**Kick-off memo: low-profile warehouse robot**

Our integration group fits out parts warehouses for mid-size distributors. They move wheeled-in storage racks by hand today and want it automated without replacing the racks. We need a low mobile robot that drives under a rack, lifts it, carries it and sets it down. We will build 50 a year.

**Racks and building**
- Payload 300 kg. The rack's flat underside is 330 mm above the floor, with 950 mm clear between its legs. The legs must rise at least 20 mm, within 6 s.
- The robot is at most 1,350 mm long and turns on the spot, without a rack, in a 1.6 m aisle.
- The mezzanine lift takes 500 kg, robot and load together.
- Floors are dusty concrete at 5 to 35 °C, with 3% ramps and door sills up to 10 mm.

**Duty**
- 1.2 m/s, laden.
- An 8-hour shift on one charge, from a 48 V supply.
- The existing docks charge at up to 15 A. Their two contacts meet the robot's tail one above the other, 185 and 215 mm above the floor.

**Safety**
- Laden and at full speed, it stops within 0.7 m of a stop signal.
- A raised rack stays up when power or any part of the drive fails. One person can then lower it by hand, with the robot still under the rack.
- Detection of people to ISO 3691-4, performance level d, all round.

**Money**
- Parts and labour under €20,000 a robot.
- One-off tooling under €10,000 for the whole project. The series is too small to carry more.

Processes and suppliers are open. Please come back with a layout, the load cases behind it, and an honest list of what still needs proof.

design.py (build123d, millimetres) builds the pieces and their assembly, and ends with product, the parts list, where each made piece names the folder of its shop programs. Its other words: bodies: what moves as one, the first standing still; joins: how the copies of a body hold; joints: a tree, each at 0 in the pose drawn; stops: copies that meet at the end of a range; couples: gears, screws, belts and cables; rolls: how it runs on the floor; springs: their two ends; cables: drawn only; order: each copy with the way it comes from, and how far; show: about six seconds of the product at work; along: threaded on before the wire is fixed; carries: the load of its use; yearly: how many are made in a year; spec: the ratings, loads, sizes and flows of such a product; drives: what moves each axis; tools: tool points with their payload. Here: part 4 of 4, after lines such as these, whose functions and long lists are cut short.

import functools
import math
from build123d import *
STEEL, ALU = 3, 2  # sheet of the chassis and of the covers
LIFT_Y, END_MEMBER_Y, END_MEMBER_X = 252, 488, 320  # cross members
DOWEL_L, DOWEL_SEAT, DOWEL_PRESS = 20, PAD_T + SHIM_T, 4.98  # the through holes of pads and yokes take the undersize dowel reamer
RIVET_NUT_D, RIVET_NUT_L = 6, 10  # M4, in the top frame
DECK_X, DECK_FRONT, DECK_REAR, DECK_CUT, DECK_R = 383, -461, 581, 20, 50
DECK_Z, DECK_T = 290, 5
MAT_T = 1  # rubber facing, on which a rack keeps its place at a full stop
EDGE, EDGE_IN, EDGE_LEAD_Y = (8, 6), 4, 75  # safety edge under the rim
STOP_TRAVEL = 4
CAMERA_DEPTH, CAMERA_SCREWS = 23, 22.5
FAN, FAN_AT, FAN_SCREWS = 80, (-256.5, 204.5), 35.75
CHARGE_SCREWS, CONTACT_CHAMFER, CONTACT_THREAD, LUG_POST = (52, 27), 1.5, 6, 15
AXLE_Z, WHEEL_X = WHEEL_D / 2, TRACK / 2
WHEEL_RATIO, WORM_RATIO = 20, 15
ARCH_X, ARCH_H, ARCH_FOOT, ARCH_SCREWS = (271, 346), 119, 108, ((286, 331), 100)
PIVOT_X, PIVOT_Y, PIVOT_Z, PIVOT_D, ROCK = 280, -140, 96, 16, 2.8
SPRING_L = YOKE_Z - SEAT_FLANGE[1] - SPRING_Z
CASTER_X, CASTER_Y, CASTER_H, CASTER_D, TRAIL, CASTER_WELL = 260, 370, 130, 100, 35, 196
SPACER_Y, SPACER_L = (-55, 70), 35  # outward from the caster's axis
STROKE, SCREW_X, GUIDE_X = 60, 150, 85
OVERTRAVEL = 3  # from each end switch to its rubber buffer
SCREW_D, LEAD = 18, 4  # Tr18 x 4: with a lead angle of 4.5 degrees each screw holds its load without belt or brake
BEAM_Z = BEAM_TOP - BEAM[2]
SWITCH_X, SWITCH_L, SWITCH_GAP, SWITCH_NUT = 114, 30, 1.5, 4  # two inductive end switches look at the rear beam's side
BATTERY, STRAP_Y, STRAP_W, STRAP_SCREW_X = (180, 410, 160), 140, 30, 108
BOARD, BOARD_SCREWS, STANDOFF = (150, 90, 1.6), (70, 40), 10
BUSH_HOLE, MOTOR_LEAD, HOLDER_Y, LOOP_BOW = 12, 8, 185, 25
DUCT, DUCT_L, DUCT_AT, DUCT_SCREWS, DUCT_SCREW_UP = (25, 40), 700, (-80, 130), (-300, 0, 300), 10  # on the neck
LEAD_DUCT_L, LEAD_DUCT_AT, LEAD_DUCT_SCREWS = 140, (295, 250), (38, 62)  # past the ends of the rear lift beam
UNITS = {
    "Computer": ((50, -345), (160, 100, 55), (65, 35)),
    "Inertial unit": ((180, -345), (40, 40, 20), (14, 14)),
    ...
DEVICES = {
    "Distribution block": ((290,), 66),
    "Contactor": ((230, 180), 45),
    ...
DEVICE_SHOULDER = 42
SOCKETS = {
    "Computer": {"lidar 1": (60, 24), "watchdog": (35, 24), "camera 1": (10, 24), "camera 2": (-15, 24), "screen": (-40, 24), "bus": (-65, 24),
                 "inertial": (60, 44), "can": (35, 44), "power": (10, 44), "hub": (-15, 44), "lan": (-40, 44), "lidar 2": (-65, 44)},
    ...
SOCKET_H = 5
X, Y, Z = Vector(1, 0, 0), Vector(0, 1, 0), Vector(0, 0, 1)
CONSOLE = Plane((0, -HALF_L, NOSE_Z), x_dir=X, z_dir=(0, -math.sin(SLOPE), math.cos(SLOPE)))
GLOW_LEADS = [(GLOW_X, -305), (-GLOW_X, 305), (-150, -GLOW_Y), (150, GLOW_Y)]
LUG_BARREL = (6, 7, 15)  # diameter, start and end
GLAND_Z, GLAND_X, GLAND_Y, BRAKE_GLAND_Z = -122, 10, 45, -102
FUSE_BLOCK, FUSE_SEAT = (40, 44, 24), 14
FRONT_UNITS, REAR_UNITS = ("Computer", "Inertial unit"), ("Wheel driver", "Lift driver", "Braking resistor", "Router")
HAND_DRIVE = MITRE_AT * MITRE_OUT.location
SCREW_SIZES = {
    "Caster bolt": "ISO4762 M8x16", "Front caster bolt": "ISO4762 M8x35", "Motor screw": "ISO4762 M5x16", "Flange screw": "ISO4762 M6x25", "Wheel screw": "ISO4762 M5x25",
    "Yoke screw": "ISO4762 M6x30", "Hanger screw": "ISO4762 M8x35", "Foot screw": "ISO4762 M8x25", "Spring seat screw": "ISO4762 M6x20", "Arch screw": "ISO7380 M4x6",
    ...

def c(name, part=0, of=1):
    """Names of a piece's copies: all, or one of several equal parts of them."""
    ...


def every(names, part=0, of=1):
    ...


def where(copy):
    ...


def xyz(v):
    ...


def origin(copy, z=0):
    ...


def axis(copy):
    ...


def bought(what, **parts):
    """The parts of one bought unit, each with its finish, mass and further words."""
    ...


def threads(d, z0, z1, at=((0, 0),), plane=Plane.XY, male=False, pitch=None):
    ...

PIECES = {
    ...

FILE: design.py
    **bought("safe speed monitor for two encoders with field select outputs, 24 V 3 W, clips on the rail", Speed_monitor=("#e8c010 plastic", 220)),
    **bought("brake release relay with 24 V buffer battery 1.2 Ah, 3 x 1 A, clips on the rail", Release_unit=("#44546a plastic", 480)),
    **bought("ideal diode module, two inputs of 60 V 20 A with a signal contact, clips on the rail", Charge_diode=("#44546a plastic", 240)),
    **{name: {"bought": f"DC-DC converter 48 V to {name[10:]} {watts} W, clips on the rail", "finish": "#44546a plastic", "grams": 200} for name, watts in (("Converter 24 V", 120), ("Converter 12 V", 60), ("Converter 5 V", 30))},
    **bought(f"slotted wiring duct 40 x 25, {DUCT_L} long", Duct=("grey plastic", 170, {"material": "PVC"})),
    **bought(f"slotted wiring duct 40 x 25, {LEAD_DUCT_L} long", Lead_duct=("grey plastic", 35, {"material": "PVC"})),
    **bought("grommet 40 x 35", Grommet=("black rubber", 4, {"material": "rubber"})),
    **bought("grommet 24 x 19", Tube_grommet=("black rubber", 2, {"material": "rubber"})),
    **bought("slit cable bush 12 x 8", Lead_bush=("black rubber", 0.5, {"material": "rubber"})),
    **bought("rivet nut M4, flush head, for a 2 mm wall", Rivet_nut=("zinc steel", 1.3, {"threads": threads(4, 0, -RIVET_NUT_L)})),  # drawn without its bulge
    **bought("ring terminal M4 for 4 mm2", Cable_lug=("nickel", 1.5)),
    **bought("brass hexagon spacer M4 x 15, male and female", Lug_post=("nickel", 6, {"threads": threads(4, 0, 1 - CONTACT_THREAD, male=True) + threads(4, LUG_POST, LUG_POST - 8)})),
    **bought("hexagon spacer M6 x 35, male and female", Spacer=("zinc steel", 38, {"threads": threads(6, 0, -8, male=True) + threads(6, SPACER_L, SPACER_L - 12)})),
    **{name: {"bought": size} for name, size in SCREW_SIZES.items()},
    "Panel screw": {"bought": SCREW_SIZES["Panel screw"], "finish": "stainless steel"},
    **{name: {"bought": size} for name, size in (("Lock nut", "ISO4035 M12x1"), ("Nose nut", "CLINCH M5"),
                                                 ("Strap nut", "CLINCH M5"), ("Pivot nut", "ISO7040 M12"), ("Pivot washer", "ISO7089 M12"), ("Switch nut", "ISO4035 M8x1"), ("Unit nut", "CLINCH M4"),
                                                 ("Rail nut", "CLINCH M4"), ("Standoff", f"STANDOFF M3x{STANDOFF}"), ("Corner insert", "INSERT M4x8"), ("Block insert", "INSERT M4x8"), ("Antenna nut", "ISO4035 M6"))},
    **{name: {"bought": f"ISO2338 5x{DOWEL_L}"} for name in ("Dowel", "Hanger dowel", "Foot dowel", "Base dowel")},
}

HANDS = ("left", "right")
BODIES = {"chassis": ["Floor-1"]}
JOINTS, STOPS_AT, COUPLES, SPRINGS = [], [], [], []


def joint(name, kind, parent, copies, at, along, **more):
    BODIES[name] = copies
    JOINTS.append({"name": name, "type": kind, "on": parent, "moves": name, "at": at, "axis": along, **more})


def stop(name, value, *between):
    STOPS_AT.append({"joint": name, "at": value, "between": list(between)})


# On a flat floor the rockers stand at 0; they tilt where the floor rises or falls between a drive wheel and its caster, by up to 18 mm.
for k, hand in enumerate(HANDS):
    rocker, hub = f"{hand} suspension", [(1 - 2 * k) * WHEEL_X, 0, AXLE_Z]
    joint(rocker, "hinge", "chassis", every(("Carrier", "Dowel", "Yoke", "Yoke screw", "Gearbox housing", "Flange screw", "Hanger", "Hanger dowel", "Hanger screw", "Pivot bush", "Caster block", "Front caster bolt"), k, 2)
          + every(("Motor stator", "Motor brake", "Motor encoder", "Motor screw"), k, 3) + every(("Caster plate", "Caster cup"), k, 4) + every(("Spring seat", "Spring seat screw"), 2 + k, 4),
          origin(f"Hanger-{k + 1}"), [1, 0, 0], range=[-ROCK, ROCK])
    joint(f"{hand} wheel", "hinge", rocker, every(("Gearbox hub", "Rim", "Tyre", "Wheel screw"), k, 2), hub, [1, 0, 0])
    joint(f"{hand} rotor", "hinge", rocker, c("Motor rotor", k, 3) + c("Gearbox sun", k, 2), hub, [1, 0, 0])
    COUPLES.append({"follows": f"{hand} rotor", "drive": f"{hand} wheel", "ratio": WHEEL_RATIO, "between": every(("Gearbox sun", "Gearbox hub"), k, 2), "unit": True})
    stop(rocker, ROCK, f"Yoke-{k + 1}", f"Bump stop-{k + 1}")
    stop(rocker, -ROCK, f"Yoke-{k + 1}", f"Bump stop-{k + 3}")
    SPRINGS += [{"copy": spring, "from": ["chassis", origin(spring)], "to": [rocker, origin(spring, SPRING_L)]} for spring in c("Spring", k, 2)]

for k, parent in enumerate(("left suspension", "right suspension", "chassis", "chassis"), 1):
    fork, wheel = f"Caster fork-{k}", f"Caster wheel-{k}"
    joint(f"caster swivel {k}", "hinge", parent, [fork], origin(fork), [0, 0, 1])
    joint(f"caster wheel {k}", "hinge", f"caster swivel {k}", [wheel], origin(wheel), [1, 0, 0])

joint("lift", "slide", "chassis", every(("Deck", "Deck rib", "Deck skirt", "Deck mat", "Safety edge", "Deck leg", "Leg pin", "Leg screw", "Lift beam", "Lead nut", "Lead nut screw", "Safety nut", "Safety nut screw", "Bushing", "Bushing screw")),
      [0, 0, BEAM_Z], [0, 0, 1], range=[-OVERTRAVEL, STROKE + OVERTRAVEL])
stop("lift", -OVERTRAVEL, "Bushing-1", "Buffer-1")
stop("lift", STROKE + OVERTRAVEL, "Bushing-1", "Buffer-5")
for k in range(4):
    joint(f"lift screw {k + 1}", "hinge", "chassis", every(("Lead screw", "Bearing inner ring", "Lock nut"), k, 4) + every(("Pulley", "Key", "Set screw"), k, 5), origin(f"Lead screw-{k + 1}"), [0, 0, 1])
joint("lift pulley", "hinge", "chassis", ["Worm wheel-1", "Pulley-5", "Key-5", "Set screw-5"], origin("Pulley-5"), [0, 0, 1])
joint("lift rotor", "hinge", "chassis", ["Motor rotor-3", "Worm-1", "Mitre input-1"], origin("Worm-1"), [1, 0, 0])
joint("hand drive", "hinge", "chassis", ["Mitre output-1"], origin("Mitre output-1"), list(Plane(HAND_DRIVE).z_dir))
COUPLES += [{"follows": f"lift screw {k}", "drive": "lift", "ratio": -360 / LEAD, "between": [f"Lead screw-{k}", f"Lead nut-{k}"], "unit": True} for k in (1, 2, 3, 4)]
COUPLES += [{"follows": "lift pulley", "drive": "lift screw 3", "between": ["Pulley-5", "Pulley-3"], "belt": "Belt-1"},
            {"follows": "lift rotor", "drive": "lift pulley", "ratio": WORM_RATIO, "between": ["Worm-1", "Worm wheel-1"], "unit": True},
            {"follows": "hand drive", "drive": "lift rotor", "ratio": 1, "between": ["Mitre output-1", "Mitre input-1"], "unit": True}]
for k in (1, 2):
    joint(f"idler {k}", "hinge", "chassis", [f"Idler roller-{k}"], origin(f"Idler roller-{k}"), [0, 0, 1])
    COUPLES.append({"follows": f"idler {k}", "drive": "lift pulley", "between": [f"Idler roller-{k}", "Pulley-5"], "belt": "Belt-1", "crossed": True})
    joint(f"{HANDS[k - 1]} fan", "hinge", "chassis", [f"Fan rotor-{k}"], origin(f"Fan rotor-{k}"), axis(f"Fan rotor-{k}"))
# The springs, latches and detents of the stops and the isolator are inside the bought units
for k, name in enumerate(("console stop", "left stop", "right stop", "rear stop"), 1):
    pair = [f"Stop head-{k}", f"Stop body-{k}"]
    joint(name, "slide", "chassis", pair[:1], origin(pair[0]), axis(pair[0]), range=[-STOP_TRAVEL, 0], holds_by=pair)
    stop(name, 0, *pair)
    stop(name, -STOP_TRAVEL, *pair)
joint("isolator", "hinge", "chassis", ["Isolator knob-1", "Isolator rotor-1"], origin("Isolator knob-1"), axis("Isolator knob-1"), range=[0, 90], holds_by=["Isolator knob-1", "Isolator plate-1"])  # on, to off
for end in (0, 90):
    stop("isolator", end, "Isolator knob-1", "Isolator plate-1")


def joined(how, a, b):
    """Each copy of a with its share of the copies of b."""
    a, b = ([*(c(n) if isinstance(n, str) else n)] for n in (a, b))
    return [[a[k * len(a) // max(len(a), len(b))], b[k * len(b) // max(len(a), len(b))], how] for k in range(max(len(a), len(b)))]


JOINS = [
    # Chassis: MIG fillets and stitches; the band's seams are ground flush
    *(j for name in ("Cross member", "End member", "Rail", "Pillar", "Stop post", "Motor pan", "Tow eye", "Battery tray", "Lead holder", "Band left", "Band right") for j in joined("weld", name, "Floor")),
    *joined("weld", "Foot pad", "Floor"), *joined("weld", "Foot pad", "Rail"), *joined("weld", c("Foot pad") + c("Pad", 2, 3), ["Cross member-1"]),
    *joined("weld", c("Pad")[:4], "Cross member"), *joined("weld", "End pad", "Cross member"),
    *(j for member in ("Cross member-2", "End member-2") for j in joined("weld", "Caster bridge", [member])),
    *(j for member in c("Cross member") for name in ("Rail", "Band left", "Band right") for j in joined("weld", name, [member])),
    *joined("weld", "Band left", "Band right"), *joined("weld", "Neck left", "Neck right"),
    *(j for name in ("Band left", "Band right", "Neck left", "Neck right", "Lidar wall") for j in joined("weld", name, "Ledge")),
    *joined("weld", "Lidar hood", ["Lidar wall-1", "Neck left-1", "Neck right-1"]),
    *(j for k, hand in enumerate(HANDS) for name in (f"Neck {hand}", f"Top rail {hand}") for j in joined("weld", c("Post")[6 * k:6 * k + 6], name)),
    *joined("weld", c("Post")[12:], ["Neck left-1", "Neck right-1"]), *joined("weld", c("Post")[12:], "Rear rail"),
    *joined("weld", "Front rail", ["Top rail left-1", "Top rail right-1"]),
    # Covers and deck: TIG, ground flush outside
    *(j for name in ("Console", "Nose floor", "Nose facet") for j in joined("weld", name, "Nose wall")),
    *joined("weld", "Nose facet", "Console"), *joined("weld", "Camera bracket", "Nose floor"),
    *joined("weld", "Fan bracket", ["Fan panel left-1", "Fan panel right-1"]),
    *(j for name in ("Deck leg", "Deck rib", "Deck skirt") for j in joined("weld", name, "Deck")), *joined("weld", "Deck leg", ["Deck rib-1", "Deck rib-3"]),
    *(j for half in c("Deck skirt") for j in joined("weld", "Deck rib", [half])), ["Deck skirt-1", "Deck skirt-2", "weld"],
    *joined("glue", "Deck mat", "Deck"), *joined("glue", "Safety edge", "Deck"), *joined("weld", "Jack lug", "Motor plate"),
    *joined("overmould", "Tyre", "Rim"),  # cast on a blasted and primed rim
    *joined("press", "Dowel", "Yoke"), *joined("press", "Hanger dowel", "Yoke"), *joined("press", "Foot dowel", "Foot pad"), *joined("press", "Base dowel", "End pad"),
    *joined("press", "Pivot bush", "Hanger"), *joined("press", "Key", c("Lead screw") + c("Worm wheel")),
    *joined("press", "Nose nut", "Nose floor"), *joined("press", "Rail nut", "Rear tray"), *joined("press", "Unit nut", "Rear tray"),
    *joined("press", "Standoff", ["Front tray-1", "Rear tray-1"]), *joined("press", "Strap nut", "Floor"),
    *joined("press", "Corner insert", "Rear corner"), *joined("press", "Block insert", "Charge block"),  # melted in with a hot tip
    *joined("crimp", "Rivet nut", [f"{rail}-1" for rail, count in (("Top rail left", 3), ("Top rail right", 3), ("Rear rail", 2), ("Front rail", 3)) for _ in range(count)]),
    *joined("press", c("Lead bush")[:6], "Lead holder"), *joined("press", c("Lead bush")[6:], "Floor"),
    *joined("glue", "Touchscreen", "Bezel"),  # with mounting tape
    *joined("glue", "Battery mat", "Battery tray"), *joined("glue", "Strap pad", "Battery strap"),
    *joined("glue", c("Buffer", 0, 2), "Lift base"), *joined("glue", c("Buffer", 1, 2), "Stop washer"), *joined("glue", "Key guide", "Mitre housing"),
    *joined("snap", "Sonar", [f"Band {hand}-1" for hand in ("left", "left", "left", "right", "right", "right", "left", "right")]),
    *joined("snap", "Grommet", "Rear tray"), *joined("snap", "Tube grommet", "End member"),
    *(j for name in DEVICES for j in joined("snap", name, "Mounting rail")),
]

UP, DOWN = [0, 0, 1], [0, 0, -1]


def put(copies, way=None, travel=300):
    """One step; without a way, each copy comes along its own axis."""
    copies = c(copies) if isinstance(copies, str) else copies
    ways = {}
    for copy in copies:
        ways.setdefault(tuple(way or axis(copy)), []).append(copy)
    return [{"put": some, "from": list(w), "travel": travel} for w, some in ways.items()]


def back(copies, travel=60):
    """From behind, against each copy's own axis."""
    return [{**step, "from": [0.0 - v for v in step["from"]]} for step in put(copies, travel=travel)]


def group(name, steps, way=None, travel=300):
    return [{"group": name, "steps": steps}] + ([{"put": [f"@{name}"], "from": way, "travel": travel}] if way else [])


def by_hand(copy):
    """A rubber bush comes down inside the frame, and round an end member's end if its place is beyond it."""
    x, y, _ = origin(copy, 12)
    side, end = math.copysign(1, x), math.copysign(1, y)
    if abs(y) > END_MEMBER_Y:
        moves = [[side * 338 - x, 0, 0], [0, end * 380 - y, 0], [-side * 8, 0, 0]]
    else:
        moves = [[-side * 35, 0, 0]] if abs(x) > CASTER_X else []
    return {"put": [copy], "path": [[12 * v for v in axis(copy)], *moves, [0, 0, 300]]}


def motor(k):
    return back(every(("Motor stator", "Motor brake", "Motor encoder", "Motor rotor"), k, 3), 150) + put(c("Motor screw", k, 3), travel=150)


def drive_module(k):
    """Built on the bench with its foot; it comes down behind the front rail, moves forward, and settles on spring and dowels."""
    n, hand = lambda name: c(name, k, 2), HANDS[k]
    wheel = group(f"{hand} wheel", put(n("Rim")) + put(n("Tyre")), axis(n("Rim")[0]), 80)
    yoke = group(f"{hand} yoke", put(n("Yoke")) + put(n("Dowel") + n("Hanger dowel"), DOWN, 30), UP)
    gearmotor = put(n("Carrier")) + back(every(("Gearbox housing", "Gearbox hub", "Gearbox sun"), k, 2), 80) + put(n("Flange screw"), travel=40) + motor(k)
    hanger = group(f"{hand} hanger", put(n("Hanger")) + put(n("Pivot bush"), travel=30), DOWN, 30) + put(n("Hanger screw"))
    pivot = put(n("Foot"), DOWN) + [step for name in ("Pivot screw", "Pivot washer", "Pivot nut") for step in put(n(name), travel=130)]
    seat = put(c("Spring seat", 2 + k, 4)) + put(c("Spring seat screw", 2 + k, 4))
    steps = gearmotor + wheel + put(n("Wheel screw"), travel=40) + yoke + put(n("Yoke screw")) + hanger + pivot + seat
    return group(f"{hand} drive", steps) + [{"put": [f"@{hand} drive"], "path": [[0, 0, 60], [0, 12, 0], [0, 0, 300]]}] + put(n("Foot screw"), travel=60)

def lift_unit(k):
    """Built and run on the bench, where each nut finds its screw's axis; it goes on its dowels as one."""
    n, mine = lambda name: c(name, k, 2), lambda name: c(name)[2 * k:2 * k + 2]
    base = put(n("Lift base"))
    for row in (0, 1):
        base += put(n("Bearing inner ring")[row::2] + n("Bearing outer ring")[row::2])
    base += put(n("Bearing cap")) + put(n("Cap screw")) + put(n("Lift rod")) + put(n("Lift rod screw")) + put(c("Buffer", k, 4))
    beam = put(n("Lift beam")) + put(n("Bushing")) + put(n("Bushing screw"))
    for i in (2 * k, 2 * k + 1):
        beam += put(every(("Lead screw", "Lead nut"), i, 4), DOWN, 150)
    beam += put(n("Lead nut screw"), travel=80) + put(n("Safety nut")) + put(n("Safety nut screw")) + put(mine("Key"), travel=10) + put(mine("Pulley"), DOWN, 80) + put(mine("Set screw"), travel=30)
    base += put("Switch bracket") + put("Switch bracket screw") + put("End switch", travel=40) + put("Switch nut", travel=30) if k else []
    steps = base + group(f"lift beam {k + 1}", beam, UP) + put(n("Lock nut"))
    for i in (2 * k, 2 * k + 1):
        steps += group(f"upper stop {i + 1}", put(c("Stop washer", i, 4)) + put(c("Buffer", 4 + i, 8), DOWN), UP)
    steps += put(n("Stop washer screw"))
    return group(f"lift unit {k + 1}", steps, UP) + put(n("Lift base screw"))


def lamps(k):
    over_flange = [{"put": [lamp], "path": [[-10 * v + 0.0 for v in axis(lamp)], [0, 0, 12], [0, 150, 0]]} for lamp in c("Lamp", 0, 2)]
    return put(c("Lens", k, 2), travel=30) + (back(c("Lamp", 1, 2), 20) if k else over_flange) + put(c("Lamp screw", k, 2), travel=20)


def stop_button(k):
    return put(c("Stop legend", k, 4), travel=30) + put(every(("Stop body", "Stop head"), k, 4), travel=60) + back(c("Stop nut", k, 5), 45)


def fan_panel(k):
    steps = put(f"Fan panel {HANDS[k]}") + back(c("Fan bracket", k, 2)) + put(every(("Fan frame", "Fan rotor"), k, 2), travel=60)
    steps += back(c("Fan filter", k, 2), 30) + put(c("Fan screw", k, 2), travel=30) + stop_button(k + 1)
    return group(f"{HANDS[k]} fan panel", steps, [1 - 2 * k, 0, 0], 80)


def tray_steps(k, name, units):
    nuts = put(every(("Unit nut", "Rail nut")), travel=30) if k else []
    return put(name) + put(c("Standoff", k, 2), DOWN, 30) + nuts + put(every(units)) + put(c("Unit screw")[:8] if k == 0 else c("Unit screw")[8:])


NORMAL = xyz(CONSOLE.z_dir)
ORDER = [
    *put("Floor"), *put("Strap nut", travel=20), *put(every(("Cross member", "End member", "Pillar", "Stop post", "Battery tray", "Lead holder")), UP), *put(every(("Motor pan", "Tow eye")), DOWN, 30),
    *put("Rail"), *put("Foot pad"), *put(every(("Pad", "End pad"))), *put("Caster bridge"),
    *put("Band left", [0.707, -0.707, 0], 100), *put("Band right", [-0.707, 0.707, 0], 100), *put("Ledge"), *put("Neck left"), *put("Neck right"), *put("Lidar wall"), *put("Lidar hood"),
    *put("Post"), *put(["Top rail left-1", "Top rail right-1", "Rear rail-1"]), *put("Front rail"), *put("Rivet nut"),
    *map(by_hand, every(("Lead bush", "Tube grommet"))),
    *put(every(("Side light bar", "End light bar")), DOWN, 30), *put("Light bar screw", travel=30),
    *(step for k in (0, 1) for step in group(f"lidar {k + 1}", put(c("Lidar seat", k, 2)) + put(c("Lidar", k, 2)) + put(c("Lidar screw", k, 2)), DOWN, 100)), *put("Seat screw", travel=30),
    *put("Sonar", travel=30),
    *({"put": [duct], "path": [[30 * axis(duct)[0], 0, 0], [0, 30, 0], [0, 0, 300]]} for duct in c("Duct")),
    *put(c("Duct screw")[:6], travel=80), *put("Lead duct"), *put(c("Duct screw")[6:]),
    *group("nose", put("Nose floor") + put("Nose nut", travel=20) + put("Camera bracket", UP) + put("Nose wall", [0, -1, 0]) + put("Console", NORMAL) + put("Nose facet", UP)
           + put(every(("Camera", "Camera glass")), travel=40) + put("Camera screw", travel=20) + lamps(0) + stop_button(0) + put("Button", travel=50) + back(c("Button nut")[:2], 35)
           + put(["Isolator plate-1", "Isolator knob-1"], travel=50) + back(["Isolator switch-1", "Isolator rotor-1"], 25) + put("Isolator screw", travel=50)
           + put("Bezel", travel=50) + put("Touchscreen", travel=50) + back("Screen clamp", 30) + put("Clamp screw", travel=20), [0, -1, 0]),
    *put("Nose screw", travel=120), *put("Console screw"),
    *put(every(("Foot dowel", "Base dowel"))), *put(every(("Shim", "Foot shim"))), *put(c("Bump stop") + c("Spring seat", 0, 2)), *put(c("Spring seat screw", 0, 2)), *put("Spring"),
    *drive_module(0), *drive_module(1), *put("Wheel arch"), *put("Arch screw"), *put("Caster block", DOWN, 150), *put("Caster cup", DOWN, 150),
    *(step for k in range(4) for step in put(every(("Caster plate", "Caster fork", "Caster wheel"), k, 4), DOWN, 150)), *put(every(("Caster bolt", "Front caster bolt")), travel=150),
    *lift_unit(0), *lift_unit(1),
    *group("lift drive", put(["Worm housing-1", "Worm-1", "Worm wheel-1"], UP) + motor(2)
           + put(every(("Mitre housing", "Mitre input", "Mitre output")), [-1, 0, 0], 40) + put("Mitre screw", travel=60) + put("Key guide", travel=30)
           + group("motor plate", put("Motor plate") + put("Jack lug", DOWN), UP) + put("Jack screw", travel=40)
           + put(c("Worm screw", 0, 2)) + put(every(("Idler stud", "Idler roller"))) + put(["Key-5"], travel=10) + put(["Pulley-5"]) + put(["Set screw-5"], travel=30), UP),
    *put("Motor plate screw"), {"put": ["Belt-1"], "in_place": "wound"},  # an endless belt, slipped over the beams' ends and tensioned by the jack screw
    *put(c("Worm screw", 1, 2)), *put("Spacer"),
    *group("front tray", tray_steps(0, "Front tray", FRONT_UNITS), UP),
    *group("rear tray", tray_steps(1, "Rear tray", REAR_UNITS) + put("Mounting rail") + put("Rail screw") + put(every(DEVICES), travel=80) + put("Grommet"), UP),
    *put("Tray screw"), *put("Input board"), *put("Board screw"),
    *(step for k in (0, 1) for step in group(f"rear corner {k + 1}", put(c("Rear corner", k, 2)) + put(c("Corner insert", k, 2), travel=15), [0.707 * (1 - 2 * k), 0.707, 0], 100)),
    *put("Corner washer", travel=15), *put("Corner screw", travel=30), *put("Top cover"), *put("Cover screw"),
    *put("Battery mat"), *put("Battery"), *(step for k in (0, 1) for step in group(f"strap {k + 1}", put(c("Battery strap", k, 2)) + put(c("Strap pad", k, 2), DOWN), UP)), *put("Strap screw"),
    *put("Fuse holder"), *put("Fuse screw"),
    *group("deck", put("Deck") + put("Deck rib", DOWN) + put("Deck leg", DOWN) + put(["Deck skirt-1"], DOWN) + put(["Deck skirt-2"], DOWN) + put("Leg pin", DOWN) + put("Safety edge", DOWN) + put("Deck mat"), UP),
    *put("Leg screw", travel=250),
    *fan_panel(0), *fan_panel(1), *put(["Middle panel-1"], [1, 0, 0], 50), *put(["Middle panel-2"], [-1, 0, 0], 50), *put("Tail panel left", [1, 0, 0], 50), *put("Tail panel right", [-1, 0, 0], 50),
    *group("rear panel", put("Rear panel") + lamps(1) + group("charge block", put("Charge block") + put("Block insert", travel=15), [0, 1, 0], 30)
           + put("Charge block screw", travel=30) + put("Charge contact", travel=30) + put("Contact screw", travel=30)
           + put("Lug post", travel=30) + put("Cable lug", travel=30) + put("Lug screw", travel=30) + stop_button(3)
           + put(every(("Service socket", "Release switch", "Antenna")), travel=40) + back(["Stop nut-5", "Button nut-3"], 35) + put("Antenna nut", travel=20), [0, 1, 0], 50),
    *put("Panel screw", travel=30),
]

# Rails, and what they feed:
#   48 V, 50 A   fuse on the battery's post > isolator > distribution block > two contactors in series > wheel driver > lift driver; single cores of 10 mm2
#                the precharge relay bridges the second contactor for 0.5 s, with 2.4 A at most; the braking resistor takes what a full battery can't
#                a wheel motor takes 11 A, 30 A at the peak; the lift driver gives 12 A at most, which is 7100 N at the deck and 14.6 Nm at the worm gearbox
#                each motor has a lead of 3 x 2.5 mm2, a second for encoder and Hall sensors, and a third for its brake
#   48 V, 15 A   charge contacts and service socket, each through an ideal diode of its own > 20 A fuse and the battery's charge switch; 4 mm2
#                so neither is ever live from the battery or from the other; the diode's contact holds the wheels off while a hand charger is plugged in
#   24 V, 5 A    converter > safety relay and both input boards; the boards switch lamps, light bars and fans, and read buttons and range sensors at 5 V
#                safety relay > speed monitor, lidars, end switches, and release unit > the logic of both drivers, which so keep counting through a stop
#   12 V, 5 A    converter > computer and router
#    5 V, 6 A    converter > the computer's USB hub > cameras, touchscreen and inertial unit
#   Stops        two closed channels of four buttons, and the computer's watchdog > safety relay > the wheel driver's ramp input and the lift's torque-off
#                the motors brake at 1.5 m/s2: laden and from full speed, 27 Nm a wheel, 0.8 s and 0.48 m. At standstill, or after 1 s, the brakes close,
#                and the wheels' torque-off and both contactors follow (SS1). The brakes so only park, unless the supply fails or the speed monitor sees the ramp missed;
#                the driver tests them against the motors at each start. The lower console button resets the relay, once the contactors' mirror contacts have closed
#   Fields       a broken lidar field brings the same ramp and torque-off, but the contactors stay closed, and the robot goes on by itself 2 s after it is clear
#                both wheel encoders pass through the speed monitor, which selects the fields by speed, turn and the deck's end switches: 0.9 m at 1.2 m/s, 0.4 m at 0.6
#                the sets that spare a rack's legs are given only with the deck up or under 0.3 m/s, and the one that spares the dock only under 0.1 m/s
#                the neck hides a wedge along the left flank from the lidars: the tail may swing to the left only at 0.3 m/s, and only while both left range sensors,
#                which switch the relay directly, are clear; faster turns on the spot swing it to the right, where the rear lidar looks
#   Lift         its driver has torque-off and direction lines of its own. An end switch on the beam ends each way, 3 mm before the buffers;
#                the safety edge stops the wheels and bars lowering, but leaves the contactors closed and the lift enabled: the relay raises the deck by 20 mm at once
#                with no power the deck is wound by the hand drive, laden too: 15 turns for 4 mm, at 0.7 Nm
#   Brakes       both drivers > release unit > brakes. The key switch opens the wheel brakes (to the left) or the lift brake (to the right) from the unit's own battery,
#                only while it is held, and keeps the drives off. The wheels' release runs through the third contact of all four stop buttons in series,
#                and through a contact of the relay that is open above 0.3 m/s
#   Data         CAN: computer > wheel driver > lift driver > battery. RS-485: computer > front board > rear board. Ethernet: computer > router. USB: lidars > computer
# Both input boards are alike, so some of their sockets stay free. The upper console button starts a job.
# Leads pass the lift and the rockers only in the ducts, and the end members only through their grommets.
# A lead may have several cores; its plugs, and the ties that hold it to ducts, trays and frame, are left off
LEADS = {  # where a lead leaves a piece that has no table of sockets, and which way
    "Motor encoder": {"power": ((GLAND_X, GLAND_Y, GLAND_Z), Y), "signal": ((-GLAND_X, GLAND_Y, GLAND_Z), Y)}, "Motor brake": {"": ((0, GLAND_Y, BRAKE_GLAND_Z), Y)},
    "Stop body": {"": ((0, 0, -38), -Z), "side": ((0, -10, -30), -Y)}, "Button": {"": ((0, 0, -28), -Z)}, "Release switch": {"": ((0, -6.5, -20), -Y)}, "Touchscreen": {"": ((0, 15, -16), -Z)},
    "Isolator switch": {"in": ((20, 0, -48), -Z), "out": ((-20, 0, -48), -Z)},
    "Fuse holder": {"main": ((FUSE_BLOCK[0] / 2, -10, 12), X), "charge": ((FUSE_BLOCK[0] / 2, 10, 12), X)},
    "Service socket": {"plus": ((10, 0, -15), X), "minus": ((0, -10, -15), -Y)}, "End switch": {"": ((0, 0, SWITCH_L), Z)},
    "Cable lug": {"": ((LUG_BARREL[2], 0, LUG_BARREL[0] / 2), X)},
    "Camera": {"": ((0, 35, -CAMERA_DEPTH - 2), -Z)}, "Lamp": {"": ((0, 14, -5.6), Y)},
    "Lidar": {"data": ((0, 5, 0), -Z), "select": ((0, 0, 0), -Z), "fields": ((0, -5, 0), -Z)}, "Sonar": {"": ((0, 0, -18), -Z), "output": ((0, 5, -18), -Z)},
    "Fan frame": {"left": ((-FAN / 2, 0, -15), -X), "right": ((FAN / 2, 0, -15), X)},
    "Side light bar": {"": ((GLOW_LEADS[0][1], 0, 0), Z)}, "End light bar": {"": ((GLOW_LEADS[2][0], 0, 0), Z)},
    "Antenna": {"": ((0, 0, -11), -Z)}, "Lead bush": {"": ((0, 0, 2), Z)},
    "Wheel arch": {"tie": ((WHEEL_X + 20, -EDGE_LEAD_Y, ARCH_H + 3), X)},
}


def terminal(text):
    """The place and the outward direction of "copy: socket"."""
    copy, _, socket = text.partition(": ")
    name = copy.rpartition("-")[0]
    if name in LEADS:
        at, way = LEADS[name][socket]
    elif name == "Computer":
        x, z = SOCKETS[name][socket]
        at, way = (x, -UNITS[name][1][1] / 2 - SOCKET_H, z), -Y
    else:
        top = UNITS[name][1][2] if name in UNITS else DEVICE_SHOULDER if name in DEVICES else BATTERY[2] if name == "Battery" else BOARD[2] - SOCKET_H
        at, way = (*SOCKETS[name if name in SOCKETS else "Converter"][socket], top + SOCKET_H), Z
    frame = Plane(where(copy))
    return frame.from_local_coords(at), frame.from_local_coords(way) - frame.origin


def cable(d, colour, start, end, *corners):
    """From one terminal round the corners to the other, with bends of 3.3 diameters' radius."""
    (a, out), (b, into) = terminal(start), terminal(end)
    points, through = [a, *map(Vector, corners), b], [(a, out)]
    points[1], points[-2] = a + out * (points[1] - a).dot(out), b + into * (points[-2] - b).dot(into)  # it leaves both terminals straight
    for before, here, after in zip(points, points[1:], points[2:]):
        u, v = (here - before).normalized(), (after - here).normalized()
        reach = 3.3 * d * math.tan(math.radians(u.get_angle(v)) / 2)
        through += [(p, w) for p, w in ((here - u * reach, u), (here + v * reach, v)) if reach > 1 and (p - through[-1][0]).length > 2 and (p - b).length > 2]
    return {"d": d, "finish": f"{colour} rubber", "through": [["chassis", xyz(p), xyz(w)] for p, w in through + [(b, -into)]]}


def sprung(gland, lead):
    """Starts a lead at its motor on the rocker, with a free bow from there to the holder."""
    (a, way), body = terminal(gland), next(name for name, members in BODIES.items() if gland.partition(":")[0] in members)
    held = Vector(a.X, HOLDER_Y - STEEL, a.Z)
    bow = (a + held) / 2 + X * math.copysign(LOOP_BOW, a.X)
    return {**lead, "through": [[body, xyz(a), xyz(way)], [body, xyz(bow), xyz(way)], ["chassis", xyz(held), xyz(way)], *lead["through"]]}


def from_deck(lead):
    """Starts a lead at the safety edge: through the skirt, and in a rolling loop down to the right wheel arch."""
    z, tie = DECK_Z - EDGE[1] / 2, lead["through"][0][1]
    loop = [["lift", [x, EDGE_LEAD_Y, z], [1, 0, 0]] for x in (EDGE_IN + EDGE[0] - DECK_X, tie[0])]
    return {**lead, "through": [*loop, ["lift", [tie[0] + STROKE + 10, EDGE_LEAD_Y, (z + tie[2]) / 2], DOWN], *lead["through"]]}


CABLES = [
    # 48 V
    cable(6, "red", "Fuse holder-1: main", "Isolator switch-1: in", (190, 170, 235), (190, 170, 140), (355, 170, 140), (355, -465, 140), (205, -465, 140), (205, -465, 195), (205, -500, 195)),
    cable(6, "red", "Isolator switch-1: out", "Distribution block-1: plus in", (165, -500, 195), (165, -465, 195), (165, -465, 125), (355, -465, 125), (355, 450, 125), (355, 450, 200), (260, 450, 200), (260, 450, 245), (260, 510, 245), (310, 510, 245), (310, 465, 245)),
    cable(6, "black", "Battery-1: minus", "Distribution block-1: minus in", (20, 180, 255), (290, 180, 255), (290, 180, 150), (290, 275, 150), (290, 275, 225), (290, 315, 225), (290, 315, 265), (290, 465, 265)),
    cable(6, "red", "Distribution block-1: plus out", "Contactor-1: in", (310, 535, 260), (240, 535, 260)),
    cable(6, "red", "Contactor-1: out", "Contactor-2: in", (240, 465, 260), (190, 465, 260), (190, 535, 260)),
    cable(6, "red", "Contactor-2: out", "Wheel driver-1: plus", (190, 465, 245), (190, 410, 245)),
    cable(6, "black", "Distribution block-1: minus out", "Wheel driver-1: minus", (270, 465, 245), (270, 410, 245)),
    cable(6, "red", "Wheel driver-1: plus link", "Lift driver-1: plus", (170, 410, 265), (170, 370, 265), (70, 370, 265), (70, 410, 265)),
    cable(6, "black", "Wheel driver-1: minus link", "Lift driver-1: minus", (170, 340, 245), (170, 380, 245), (70, 380, 245), (70, 340, 245)),
    cable(3, "red", "Contactor-1: tap", "Precharge relay-1: in", (230, 465, 255), (125, 465, 255)),
    cable(3, "red", "Precharge relay-1: out", "Contactor-2: tap", (145, 465, 235), (180, 465, 235)),
    cable(6, "white", "Wheel driver-1: resistor", "Braking resistor-1: lead", (190, 340, 255), (190, 380, 255), (50, 380, 255), (50, 325, 255), (-25, 325, 255)),
    # Charging
    cable(4.5, "red", "Cable lug-1", "Charge diode-1: dock plus", (-40, 585, 215), (-40, 585, 165), (-40, 550, 165), (-330, 550, 165), (-330, 500, 165), (-330, 500, 245), (-275, 500, 245), (-275, 535, 245)),
    cable(4.5, "black", "Cable lug-2", "Charge diode-1: dock minus", (-30, 585, 185), (-30, 550, 185), (-30, 550, 140), (-330, 550, 140), (-330, 495, 140), (-330, 495, 245), (-255, 495, 245), (-255, 535, 245), (-285, 535, 245)),
    cable(4.5, "red", "Service socket-1: plus", "Charge diode-1: socket plus", (-130, 585, 200), (-130, 550, 200), (-325, 550, 200), (-325, 505, 200), (-325, 505, 245), (-295, 505, 245), (-295, 535, 245)),
    cable(4.5, "black", "Service socket-1: minus", "Charge diode-1: socket minus", (-95, 585, 175), (-95, 555, 175), (-330, 555, 175), (-330, 505, 175), (-330, 505, 250), (-275, 505, 250), (-275, 535, 250), (-305, 535, 250)),
    cable(4.5, "red", "Charge diode-1: plus", "Fuse holder-1: charge", (-280, 465, 240), (-280, 290, 240), (-280, 290, 195), (280, 290, 195), (280, 260, 195), (280, 260, 145), (280, 190, 145), (280, 190, 180), (100, 190, 180), (100, 190, 235)),
    cable(4.5, "black", "Charge diode-1: minus", "Battery-1: charge minus", (-290, 465, 240), (-290, 435, 240), (-290, 435, 210), (-290, 285, 210), (-290, 285, 150), (-290, 180, 150), (-290, 180, 240), (-15, 180, 240)),
    cable(3, "yellow", "Charge diode-1: signal", "Safety relay-1: charging", (-300, 465, 260), (-300, 535, 260), (25, 535, 260)),
    # Motors and brakes
    sprung("Motor encoder-1: power", cable(8, "orange", "Lead bush-1", "Wheel driver-1: left motor", (120, 220, 70), (255, 220, 70), (255, 220, 135), (360, 220, 135), (360, 320, 135), (360, 320, 195), (290, 320, 195), (290, 320, 255), (290, 410, 255))),
    sprung("Motor encoder-1: signal", cable(6, "green", "Lead bush-2", "Speed monitor-1: left in", (120, 210, 90), (265, 210, 90), (265, 210, 160), (305, 210, 160), (305, 330, 160), (110, 330, 160), (110, 420, 160), (110, 420, 270), (110, 465, 270), (-65, 465, 270))),
    cable(6, "green", "Speed monitor-1: left out", "Wheel driver-1: left encoder", (-45, 465, 250), (0, 465, 250), (0, 385, 250), (220, 385, 250), (220, 300, 250), (270, 300, 250), (270, 340, 250)),
    sprung("Motor brake-1", cable(4.5, "black", "Lead bush-3", "Release unit-1: left brake", (140, 210, 80), (315, 210, 80), (315, 210, 145), (355, 210, 145), (355, 290, 145), (355, 290, 200), (-125, 290, 200), (-125, 290, 240), (-125, 465, 240))),
    sprung("Motor encoder-2: power", cable(8, "orange", "Lead bush-5", "Wheel driver-1: right motor", (-120, 225, 90), (-300, 225, 90), (-300, 165, 90), (-300, 165, 150), (-300, 485, 150), (120, 485, 150), (120, 425, 150), (120, 425, 255), (230, 425, 255), (230, 340, 255))),
    sprung("Motor encoder-2: signal", cable(6, "green", "Lead bush-4", "Speed monitor-1: right in", (-120, 210, 70), (-220, 210, 70), (-220, 210, 160), (-300, 210, 160), (-300, 420, 160), (-160, 420, 160), (-160, 420, 250), (-160, 465, 250), (-75, 465, 250))),
    cable(6, "green", "Speed monitor-1: right out", "Wheel driver-1: right encoder", (-55, 465, 260), (205, 465, 260), (205, 425, 260), (250, 425, 260), (250, 340, 260)),
    sprung("Motor brake-2", cable(4.5, "black", "Lead bush-6", "Release unit-1: right brake", (-140, 205, 80), (-280, 205, 80), (-280, 175, 80), (-280, 175, 150), (-280, 430, 150), (-165, 430, 150), (-165, 430, 180), (-135, 430, 180), (-135, 430, 240), (-135, 465, 240))),
    cable(8, "orange", "Motor encoder-3: power", "Lift driver-1: motor", (130, 455, 100), (130, 455, 170), (330, 455, 170), (330, 390, 170), (330, 390, 245), (70, 390, 245)),
    cable(6, "green", "Motor encoder-3: signal", "Lift driver-1: encoder", (130, 455, 80), (175, 455, 80), (175, 455, 165), (175, 415, 165), (115, 415, 165), (115, 415, 235), (115, 365, 235), (70, 365, 235)),
    cable(4.5, "black", "Motor brake-3", "Release unit-1: lift brake", (110, 445, 90), (110, 445, 165), (-145, 445, 165), (-145, 415, 165), (-145, 415, 240), (-145, 465, 240), (-115, 465, 240)),
    cable(4.5, "black", "Wheel driver-1: brakes", "Release unit-1: wheel driver", (250, 410, 250), (250, 495, 250), (-95, 495, 250), (-95, 465, 250)),
    cable(4.5, "black", "Lift driver-1: brake", "Release unit-1: lift driver", (20, 365, 240), (-105, 365, 240), (-105, 465, 240)),
    cable(3, "black", "Release switch-1", "Release unit-1: switch", (-140, 580, 170), (-140, 420, 170), (-140, 420, 245), (-170, 420, 245), (-170, 515, 245), (-130, 515, 245), (-130, 535, 245)),
    cable(3, "yellow", "Safety relay-1: stop loop", "Release unit-1: stop loop", (-5, 535, 245), (-110, 535, 245)),
    # Low-voltage rails
    cable(4.5, "black", "Distribution block-1: branch 1", "Converter 24 V-1: in", (295, 535, 250), (295, 500, 250), (-175, 500, 250), (-175, 535, 250)),
    cable(4.5, "black", "Distribution block-1: branch 2", "Converter 12 V-1: in", (280, 535, 250), (280, 505, 250), (-165, 505, 250), (-165, 535, 250), (-215, 535, 250)),
    cable(4.5, "black", "Distribution block-1: branch 3", "Converter 5 V-1: in", (265, 535, 255), (265, 505, 255), (-255, 505, 255), (-255, 535, 255)),
    cable(4.5, "black", "Converter 24 V-1: out 1", "Safety relay-1: supply", (-155, 535, 255), (15, 535, 255)),
    cable(4.5, "black", "Safety relay-1: supply out", "Release unit-1: supply", (5, 535, 250), (-120, 535, 250)),
    cable(4.5, "black", "Converter 24 V-1: out 2", "Input board-1: supply", (-155, 465, 240), (-155, 430, 240), (-155, 430, 185), (-335, 430, 185), (-335, 430, 135), (-370, 430, 135), (-370, -445, 135), (-370, -445, 195), (-175, -445, 195), (-175, -310, 195)),
    cable(4.5, "black", "Converter 24 V-1: out 3", "Input board-2: supply", (-175, 465, 240), (-175, 385, 240), (-225, 385, 240)),
    cable(4.5, "black", "Converter 12 V-1: out 2", "Computer-1: power", (-195, 465, 245), (-195, 355, 245), (-330, 355, 245), (-330, 355, 125), (-360, 355, 125), (-360, -440, 125), (-360, -440, 200), (60, -440, 200)),
    cable(3, "black", "Converter 12 V-1: out 3", "Router-1: power", (-215, 465, 235), (-215, 400, 235), (-265, 400, 235)),
    cable(4.5, "black", "Converter 5 V-1: out 2", "Computer-1: hub", (-235, 465, 240), (-275, 465, 240), (-275, 310, 240), (-275, 310, 180), (-355, 310, 180), (-355, 310, 130), (-355, -470, 130), (35, -470, 130), (35, -415, 130), (35, -415, 200)),
    # Stop circuit
    cable(4.5, "yellow", "Stop body-1", "Safety relay-1: stop 1", (-300, -460, 145), (-355, -460, 145), (-355, 295, 145), (-355, 295, 200), (15, 295, 200), (15, 295, 240), (45, 295, 240), (45, 465, 240)),
    cable(4.5, "yellow", "Stop body-2: side", "Safety relay-1: stop 2", (370, -420, 195), (340, -420, 195), (340, -420, 115), (370, -420, 115), (370, 435, 115), (370, 435, 200), (55, 435, 200), (55, 435, 240), (55, 465, 240)),
    cable(4.5, "yellow", "Stop body-3: side", "Safety relay-1: stop 3", (-370, -420, 195), (-330, -420, 195), (-330, -420, 140), (-360, -420, 140), (-360, 300, 140), (-360, 300, 195), (5, 300, 195), (5, 300, 245), (5, 465, 245)),
    cable(4.5, "yellow", "Stop body-4: side", "Safety relay-1: stop 4", (110, 570, 165), (110, 430, 165), (110, 430, 245), (75, 430, 245), (75, 535, 245)),
    cable(3, "yellow", "Lidar-1: fields", "Safety relay-1: scanner 1", (350, -550, 70), (155, -550, 70), (155, -460, 70), (155, -460, 150), (360, -460, 150), (360, -460, 125), (360, 445, 125), (360, 445, 195), (65, 445, 195), (65, 445, 235), (65, 465, 235)),
    cable(3, "yellow", "Lidar-2: fields", "Safety relay-1: scanner 2", (-350, 550, 60), (-160, 550, 60), (-160, 550, 80), (-160, 425, 80), (-160, 425, 210), (-160, 445, 210), (35, 445, 210), (35, 445, 235), (35, 465, 235)),
    cable(3, "yellow", "Speed monitor-1: select 1", "Lidar-1: select", (-55, 535, 245), (-55, 475, 245), (50, 475, 245), (50, 295, 245), (50, 295, 195), (360, 295, 195), (360, 295, 145), (360, -460, 145), (160, -460, 145), (160, -460, 70), (160, -545, 70), (350, -545, 70)),
    cable(3, "yellow", "Speed monitor-1: select 2", "Lidar-2: select", (-65, 535, 245), (-65, 475, 245), (-155, 475, 245), (-155, 425, 245), (-155, 425, 70), (-155, 545, 70), (-350, 545, 70)),
    cable(3, "yellow", "Speed monitor-1: link", "Safety relay-1: monitor", (-45, 535, 235), (-25, 535, 235)),
    cable(3, "yellow", "Sonar-3: output", "Safety relay-1: sonar 1", (365, -400, 80), (365, -360, 80), (365, -360, 145), (365, 295, 145), (365, 295, 200), (55, 295, 200), (55, 295, 245), (55, 535, 245)),
    cable(3, "yellow", "Sonar-7: output", "Safety relay-1: sonar 2", (365, 470, 80), (365, 440, 80), (365, 440, 200), (65, 440, 200), (65, 440, 245), (65, 535, 245)),
    from_deck(cable(3, "yellow", "Wheel arch-2: tie", "Safety relay-1: deck edge", (-325, 75, 175), (-325, 95, 175), (-325, 95, 135), (-365, 95, 135), (-365, 300, 135), (-365, 300, 200), (-5, 300, 200), (-5, 300, 235), (-5, 465, 235))),
    cable(3, "yellow", "End switch-1", "Safety relay-1: deck down", (-115, 185, 185), (-280, 185, 185), (-280, 185, 155), (-280, 425, 155), (-165, 425, 155), (-165, 425, 235), (-165, 445, 235), (-25, 445, 235), (-25, 465, 235)),
    cable(3, "yellow", "End switch-2", "Safety relay-1: deck up", (-115, 185, 265), (-115, 185, 235), (-295, 185, 235), (-295, 185, 155), (-295, 285, 155), (-295, 285, 215), (-295, 445, 215), (-15, 445, 215), (-15, 445, 235), (-15, 465, 235)),
    cable(3, "yellow", "Computer-1: watchdog", "Safety relay-1: watchdog", (85, -435, 180), (370, -435, 180), (370, -435, 145), (370, 295, 145), (370, 295, 205), (60, 295, 205), (60, 295, 245), (60, 535, 245), (35, 535, 245)),
    cable(3, "yellow", "Release unit-1: state", "Safety relay-1: release", (-100, 535, 240), (-100, 515, 240), (-100, 515, 260), (-15, 515, 260), (-15, 515, 240), (-15, 535, 240)),
    cable(3, "yellow", "Button-2", "Safety relay-1: reset", (-55, -505, 205), (-55, -435, 205), (-370, -435, 205), (-370, -435, 145), (-370, 475, 145), (-330, 475, 145), (-330, 475, 225), (45, 475, 225), (45, 475, 245), (45, 535, 245)),
    cable(3, "yellow", "Safety relay-1: coil 1", "Contactor-1: coil", (85, 535, 255), (220, 535, 255)),
    cable(3, "yellow", "Contactor-1: feedback", "Safety relay-1: feedback 1", (220, 465, 245), (220, 485, 245), (105, 485, 245), (105, 465, 245)),
    cable(3, "yellow", "Safety relay-1: coil 2", "Contactor-2: coil", (95, 535, 240), (170, 535, 240)),
    cable(3, "yellow", "Contactor-2: feedback", "Safety relay-1: feedback 2", (170, 465, 235), (170, 445, 235), (95, 445, 235), (95, 465, 235)),
    cable(3, "yellow", "Safety relay-1: precharge", "Precharge relay-1: coil", (105, 535, 235), (135, 535, 235)),
    cable(3, "yellow", "Safety relay-1: ramp", "Wheel driver-1: ramp", (85, 465, 235), (85, 440, 235), (230, 440, 235), (230, 410, 235)),
    cable(3, "yellow", "Safety relay-1: torque off", "Wheel driver-1: torque off", (75, 465, 235), (75, 435, 235), (210, 435, 235), (210, 410, 235)),
    cable(3, "yellow", "Safety relay-1: direction", "Lift driver-1: direction", (25, 465, 235), (25, 445, 235), (0, 445, 235), (0, 390, 235), (20, 390, 235)),
    cable(3, "yellow", "Safety relay-1: lift torque off", "Lift driver-1: torque off", (15, 465, 235), (40, 465, 235), (40, 410, 235), (20, 410, 235)),
    # Data
    cable(3, "grey", "Computer-1: can", "Wheel driver-1: can", (85, -415, 200), (345, -415, 200), (345, -415, 135), (370, -415, 135), (370, 340, 135), (330, 340, 135), (330, 340, 235), (290, 340, 235)),
    cable(3, "grey", "Wheel driver-1: bus", "Lift driver-1: bus", (210, 340, 235), (210, 320, 235), (70, 320, 235)),
    cable(3, "grey", "Lift driver-1: can", "Battery-1: can", (20, 340, 225), (20, 295, 225), (20, 295, 195), (-285, 295, 195), (-285, 275, 195), (-285, 275, 155), (-285, 180, 155), (-285, 180, 235), (-60, 180, 235)),
    cable(3, "grey", "Computer-1: bus", "Input board-1: bus in", (-15, -410, 180), (-15, -410, 160), (-65, -410, 160), (-65, -410, 185), (-65, -380, 185), (-85, -380, 185)),
    cable(3, "grey", "Input board-1: bus out", "Input board-2: bus in", (-70, -380, 185), (-70, -425, 185), (-335, -425, 185), (-335, -425, 140), (-365, -425, 140), (-365, 295, 140), (-365, 295, 205), (-135, 295, 205), (-135, 315, 205)),
    cable(4.5, "blue", "Computer-1: lan", "Router-1: lan", (10, -435, 200), (-360, -435, 200), (-360, -435, 130), (-360, 350, 130), (-330, 350, 130), (-330, 350, 225), (-285, 350, 225)),
    cable(3, "black", "Inertial unit-1: usb", "Computer-1: inertial", (180, -345, 200), (180, -410, 200), (110, -410, 200)),
    cable(3, "black", "Lidar-1: data", "Computer-1: lidar 1", (350, -540, 70), (165, -540, 70), (165, -415, 70), (165, -415, 180), (110, -415, 180)),
    cable(3, "black", "Lidar-2: data", "Computer-1: lidar 2", (-350, 540, 70), (-160, 540, 70), (-160, 280, 70), (-160, 280, 125), (-355, 280, 125), (-355, -430, 125), (-335, -430, 125), (-335, -430, 200), (-15, -430, 200)),
    cable(3, "black", "Camera-1", "Computer-1: camera 1", (90, -550, 210), (90, -550, 180), (60, -550, 180)),
    cable(3, "black", "Camera-2", "Computer-1: camera 2", (-85, -555, 210), (-85, -555, 180), (15, -555, 180), (15, -410, 180), (35, -410, 180)),
    cable(3, "black", "Touchscreen-1", "Computer-1: screen", (-165, -485, 180), (10, -485, 180)),
    cable(3, "black", "Antenna-1", "Router-1: antenna 1", (270, 570, 215), (270, 570, 195), (270, 550, 195), (-320, 550, 195), (-320, 450, 195), (-285, 450, 195), (-285, 450, 220), (-285, 400, 220)),
    cable(3, "black", "Antenna-2", "Router-1: antenna 2", (-270, 575, 215), (-325, 575, 215), (-325, 575, 195), (-325, 400, 195), (-325, 400, 220), (-305, 400, 220)),
    # Range sensors, buttons, lights and fans
    cable(3, "grey", "Sonar-1", "Input board-1: sonar 4", (310, -560, 75), (165, -560, 75), (165, -420, 75), (165, -420, 190), (-60, -420, 190), (-60, -380, 190), (-130, -380, 190)),
    cable(3, "grey", "Sonar-2", "Input board-1: sonar 3", (-310, -515, 75), (-165, -515, 75), (-165, -430, 75), (-165, -430, 190), (-165, -380, 190), (-145, -380, 190)),
    cable(3, "grey", "Sonar-3", "Input board-1: sonar 2", (365, -400, 75), (365, -400, 190), (365, -425, 190), (-160, -425, 190), (-160, -380, 190)),
    cable(3, "grey", "Sonar-4", "Input board-1: sonar 1", (-365, -400, 75), (-365, -445, 75), (-365, -445, 190), (-175, -445, 190), (-175, -380, 190)),
    cable(3, "grey", "Sonar-5", "Input board-2: sonar 4", (310, 515, 75), (160, 515, 75), (160, 460, 75), (-150, 460, 75), (-150, 425, 75), (-150, 425, 205), (-150, 385, 205), (-180, 385, 205), (-180, 315, 205)),
    cable(3, "grey", "Sonar-6", "Input board-2: sonar 3", (-310, 560, 75), (-155, 560, 75), (-155, 435, 75), (-155, 435, 215), (-195, 435, 215), (-195, 315, 215)),
    cable(3, "grey", "Sonar-7", "Input board-2: sonar 2", (330, 470, 75), (330, 470, 185), (330, 450, 185), (-210, 450, 185), (-210, 450, 205), (-210, 315, 205)),
    cable(3, "grey", "Sonar-8", "Input board-2: sonar 1", (-330, 470, 75), (-330, 470, 205), (-330, 360, 205), (-225, 360, 205), (-225, 315, 205)),
    cable(3, "grey", "Button-1", "Input board-1: button 2", (-55, -480, 210), (-55, -420, 210), (-55, -420, 190), (-100, -420, 190), (-100, -380, 190)),
    cable(3, "black", "Lamp-1", "Input board-1: lamp 2", (335, -515, 195), (335, -430, 195), (-130, -430, 195), (-130, -310, 195)),
    cable(3, "black", "Lamp-2", "Input board-1: lamp 1", (-335, -515, 190), (-170, -515, 190), (-170, -310, 190), (-145, -310, 190)),
    cable(3, "black", "Lamp-3", "Input board-2: lamp 2", (220, 595, 190), (220, 555, 190), (220, 555, 170), (-135, 555, 170), (-135, 425, 170), (-135, 425, 210), (-135, 385, 210), (-180, 385, 210)),
    cable(3, "black", "Lamp-4", "Input board-2: lamp 1", (-220, 595, 185), (-220, 550, 185), (-220, 550, 165), (-220, 415, 165), (-160, 415, 165), (-160, 415, 215), (-160, 385, 215), (-195, 385, 215)),
    cable(3, "black", "Side light bar-1", "Input board-1: glow 2", (365, -305, 60), (365, -445, 60), (365, -445, 195), (365, -425, 195), (-100, -425, 195), (-100, -310, 195)),
    cable(3, "black", "End light bar-1", "Input board-1: glow 1", (-150, -560, 75), (-130, -560, 75), (-130, -515, 75), (-160, -515, 75), (-160, -430, 75), (-160, -430, 195), (-160, -310, 195), (-115, -310, 195)),
    cable(3, "black", "Side light bar-2", "Input board-2: glow 1", (-365, 305, 180), (-165, 305, 180), (-165, 405, 180), (-165, 405, 205), (-165, 385, 205)),
    cable(3, "black", "End light bar-2", "Input board-2: glow 2", (150, 560, 60), (180, 560, 60), (180, 560, 80), (160, 560, 80), (160, 460, 80), (-150, 460, 80), (-150, 435, 80), (-150, 435, 210), (-150, 385, 210)),
    cable(3, "black", "Fan frame-1: left", "Input board-1: fan 2", (385, -310, 205), (355, -310, 205), (355, -415, 205), (-70, -415, 205), (-70, -310, 205)),
    cable(3, "black", "Fan frame-2: right", "Input board-1: fan 1", (-385, -310, 205), (-365, -310, 205), (-365, -430, 205), (-85, -430, 205), (-85, -310, 205)),
]

PAYLOAD = 300  # kg
DECK_MIDDLE = [0, (DECK_FRONT + DECK_REAR) / 2, DECK_Z + DECK_T + MAT_T]

product = {
    "name": "Low-profile warehouse mobile robot",
    "yearly": 50,
    "pieces": PIECES,
    "bodies": BODIES,
    "joins": JOINS,
    "joints": JOINTS,
    "stops": STOPS_AT,
    "couples": COUPLES,
    "springs": SPRINGS,
    # Wheels: 1.27 Nm x 20 x 0.9, and 2.9 times that at the peak; 147 rpm is 1.2 m/s.
    # Lift: 200 rpm on a lead of 4. Through worm (0.7), belt (0.95) and screws (0.33) the motor's 1.27 Nm give 6500 N; the driver limits the force.
    "drives": [*({"joint": f"{hand} wheel", "by": [f"Motor stator-{k}", f"Motor rotor-{k}"], "rated": 23, "peak": 66, "speed": 880, "brake": True} for k, hand in enumerate(HANDS, 1)),
               {"joint": "lift", "by": ["Motor stator-3", "Motor rotor-3"], "rated": 4800, "peak": 7000, "speed": 13, "brake": True},
               *({"joint": f"{hand} fan", "by": [f"Fan frame-{k}", f"Fan rotor-{k}"], "rated": 0.003, "peak": 0.005, "speed": 18000} for k, hand in enumerate(HANDS, 1))],
    "tools": [{"on": "Deck mat-1", "at": DECK_MIDDLE, "payload_kg": PAYLOAD}],
    "rolls": {"along": [0, -1, 0], "wheels": [[f"{hand} wheel", f"Tyre-{k}"] for k, hand in enumerate(HANDS, 1)] + [[f"caster wheel {k}", f"Caster wheel-{k}"] for k in (1, 2, 3, 4)]},
    "carries": [{"on": ["Deck-1"], "newtons": PAYLOAD * 9.81}],
    "cables": CABLES,
    "order": ORDER,
    "show": [{"light": True, "seconds": 0.2},
             *({"move": {**move, "left fan": 1440 * k, "right fan": 1440 * k}, "seconds": t} for k, (move, t) in enumerate((({"roll": 300}, 1), ({"lift": STROKE}, 4.7), ({"roll": 600}, 1)), 1))],
    "spec": {"size": [None, None, DECK_MIDDLE[2]], "grams": 150000, "volts": 48, "watts": 1300, "run_hours": 8},
}
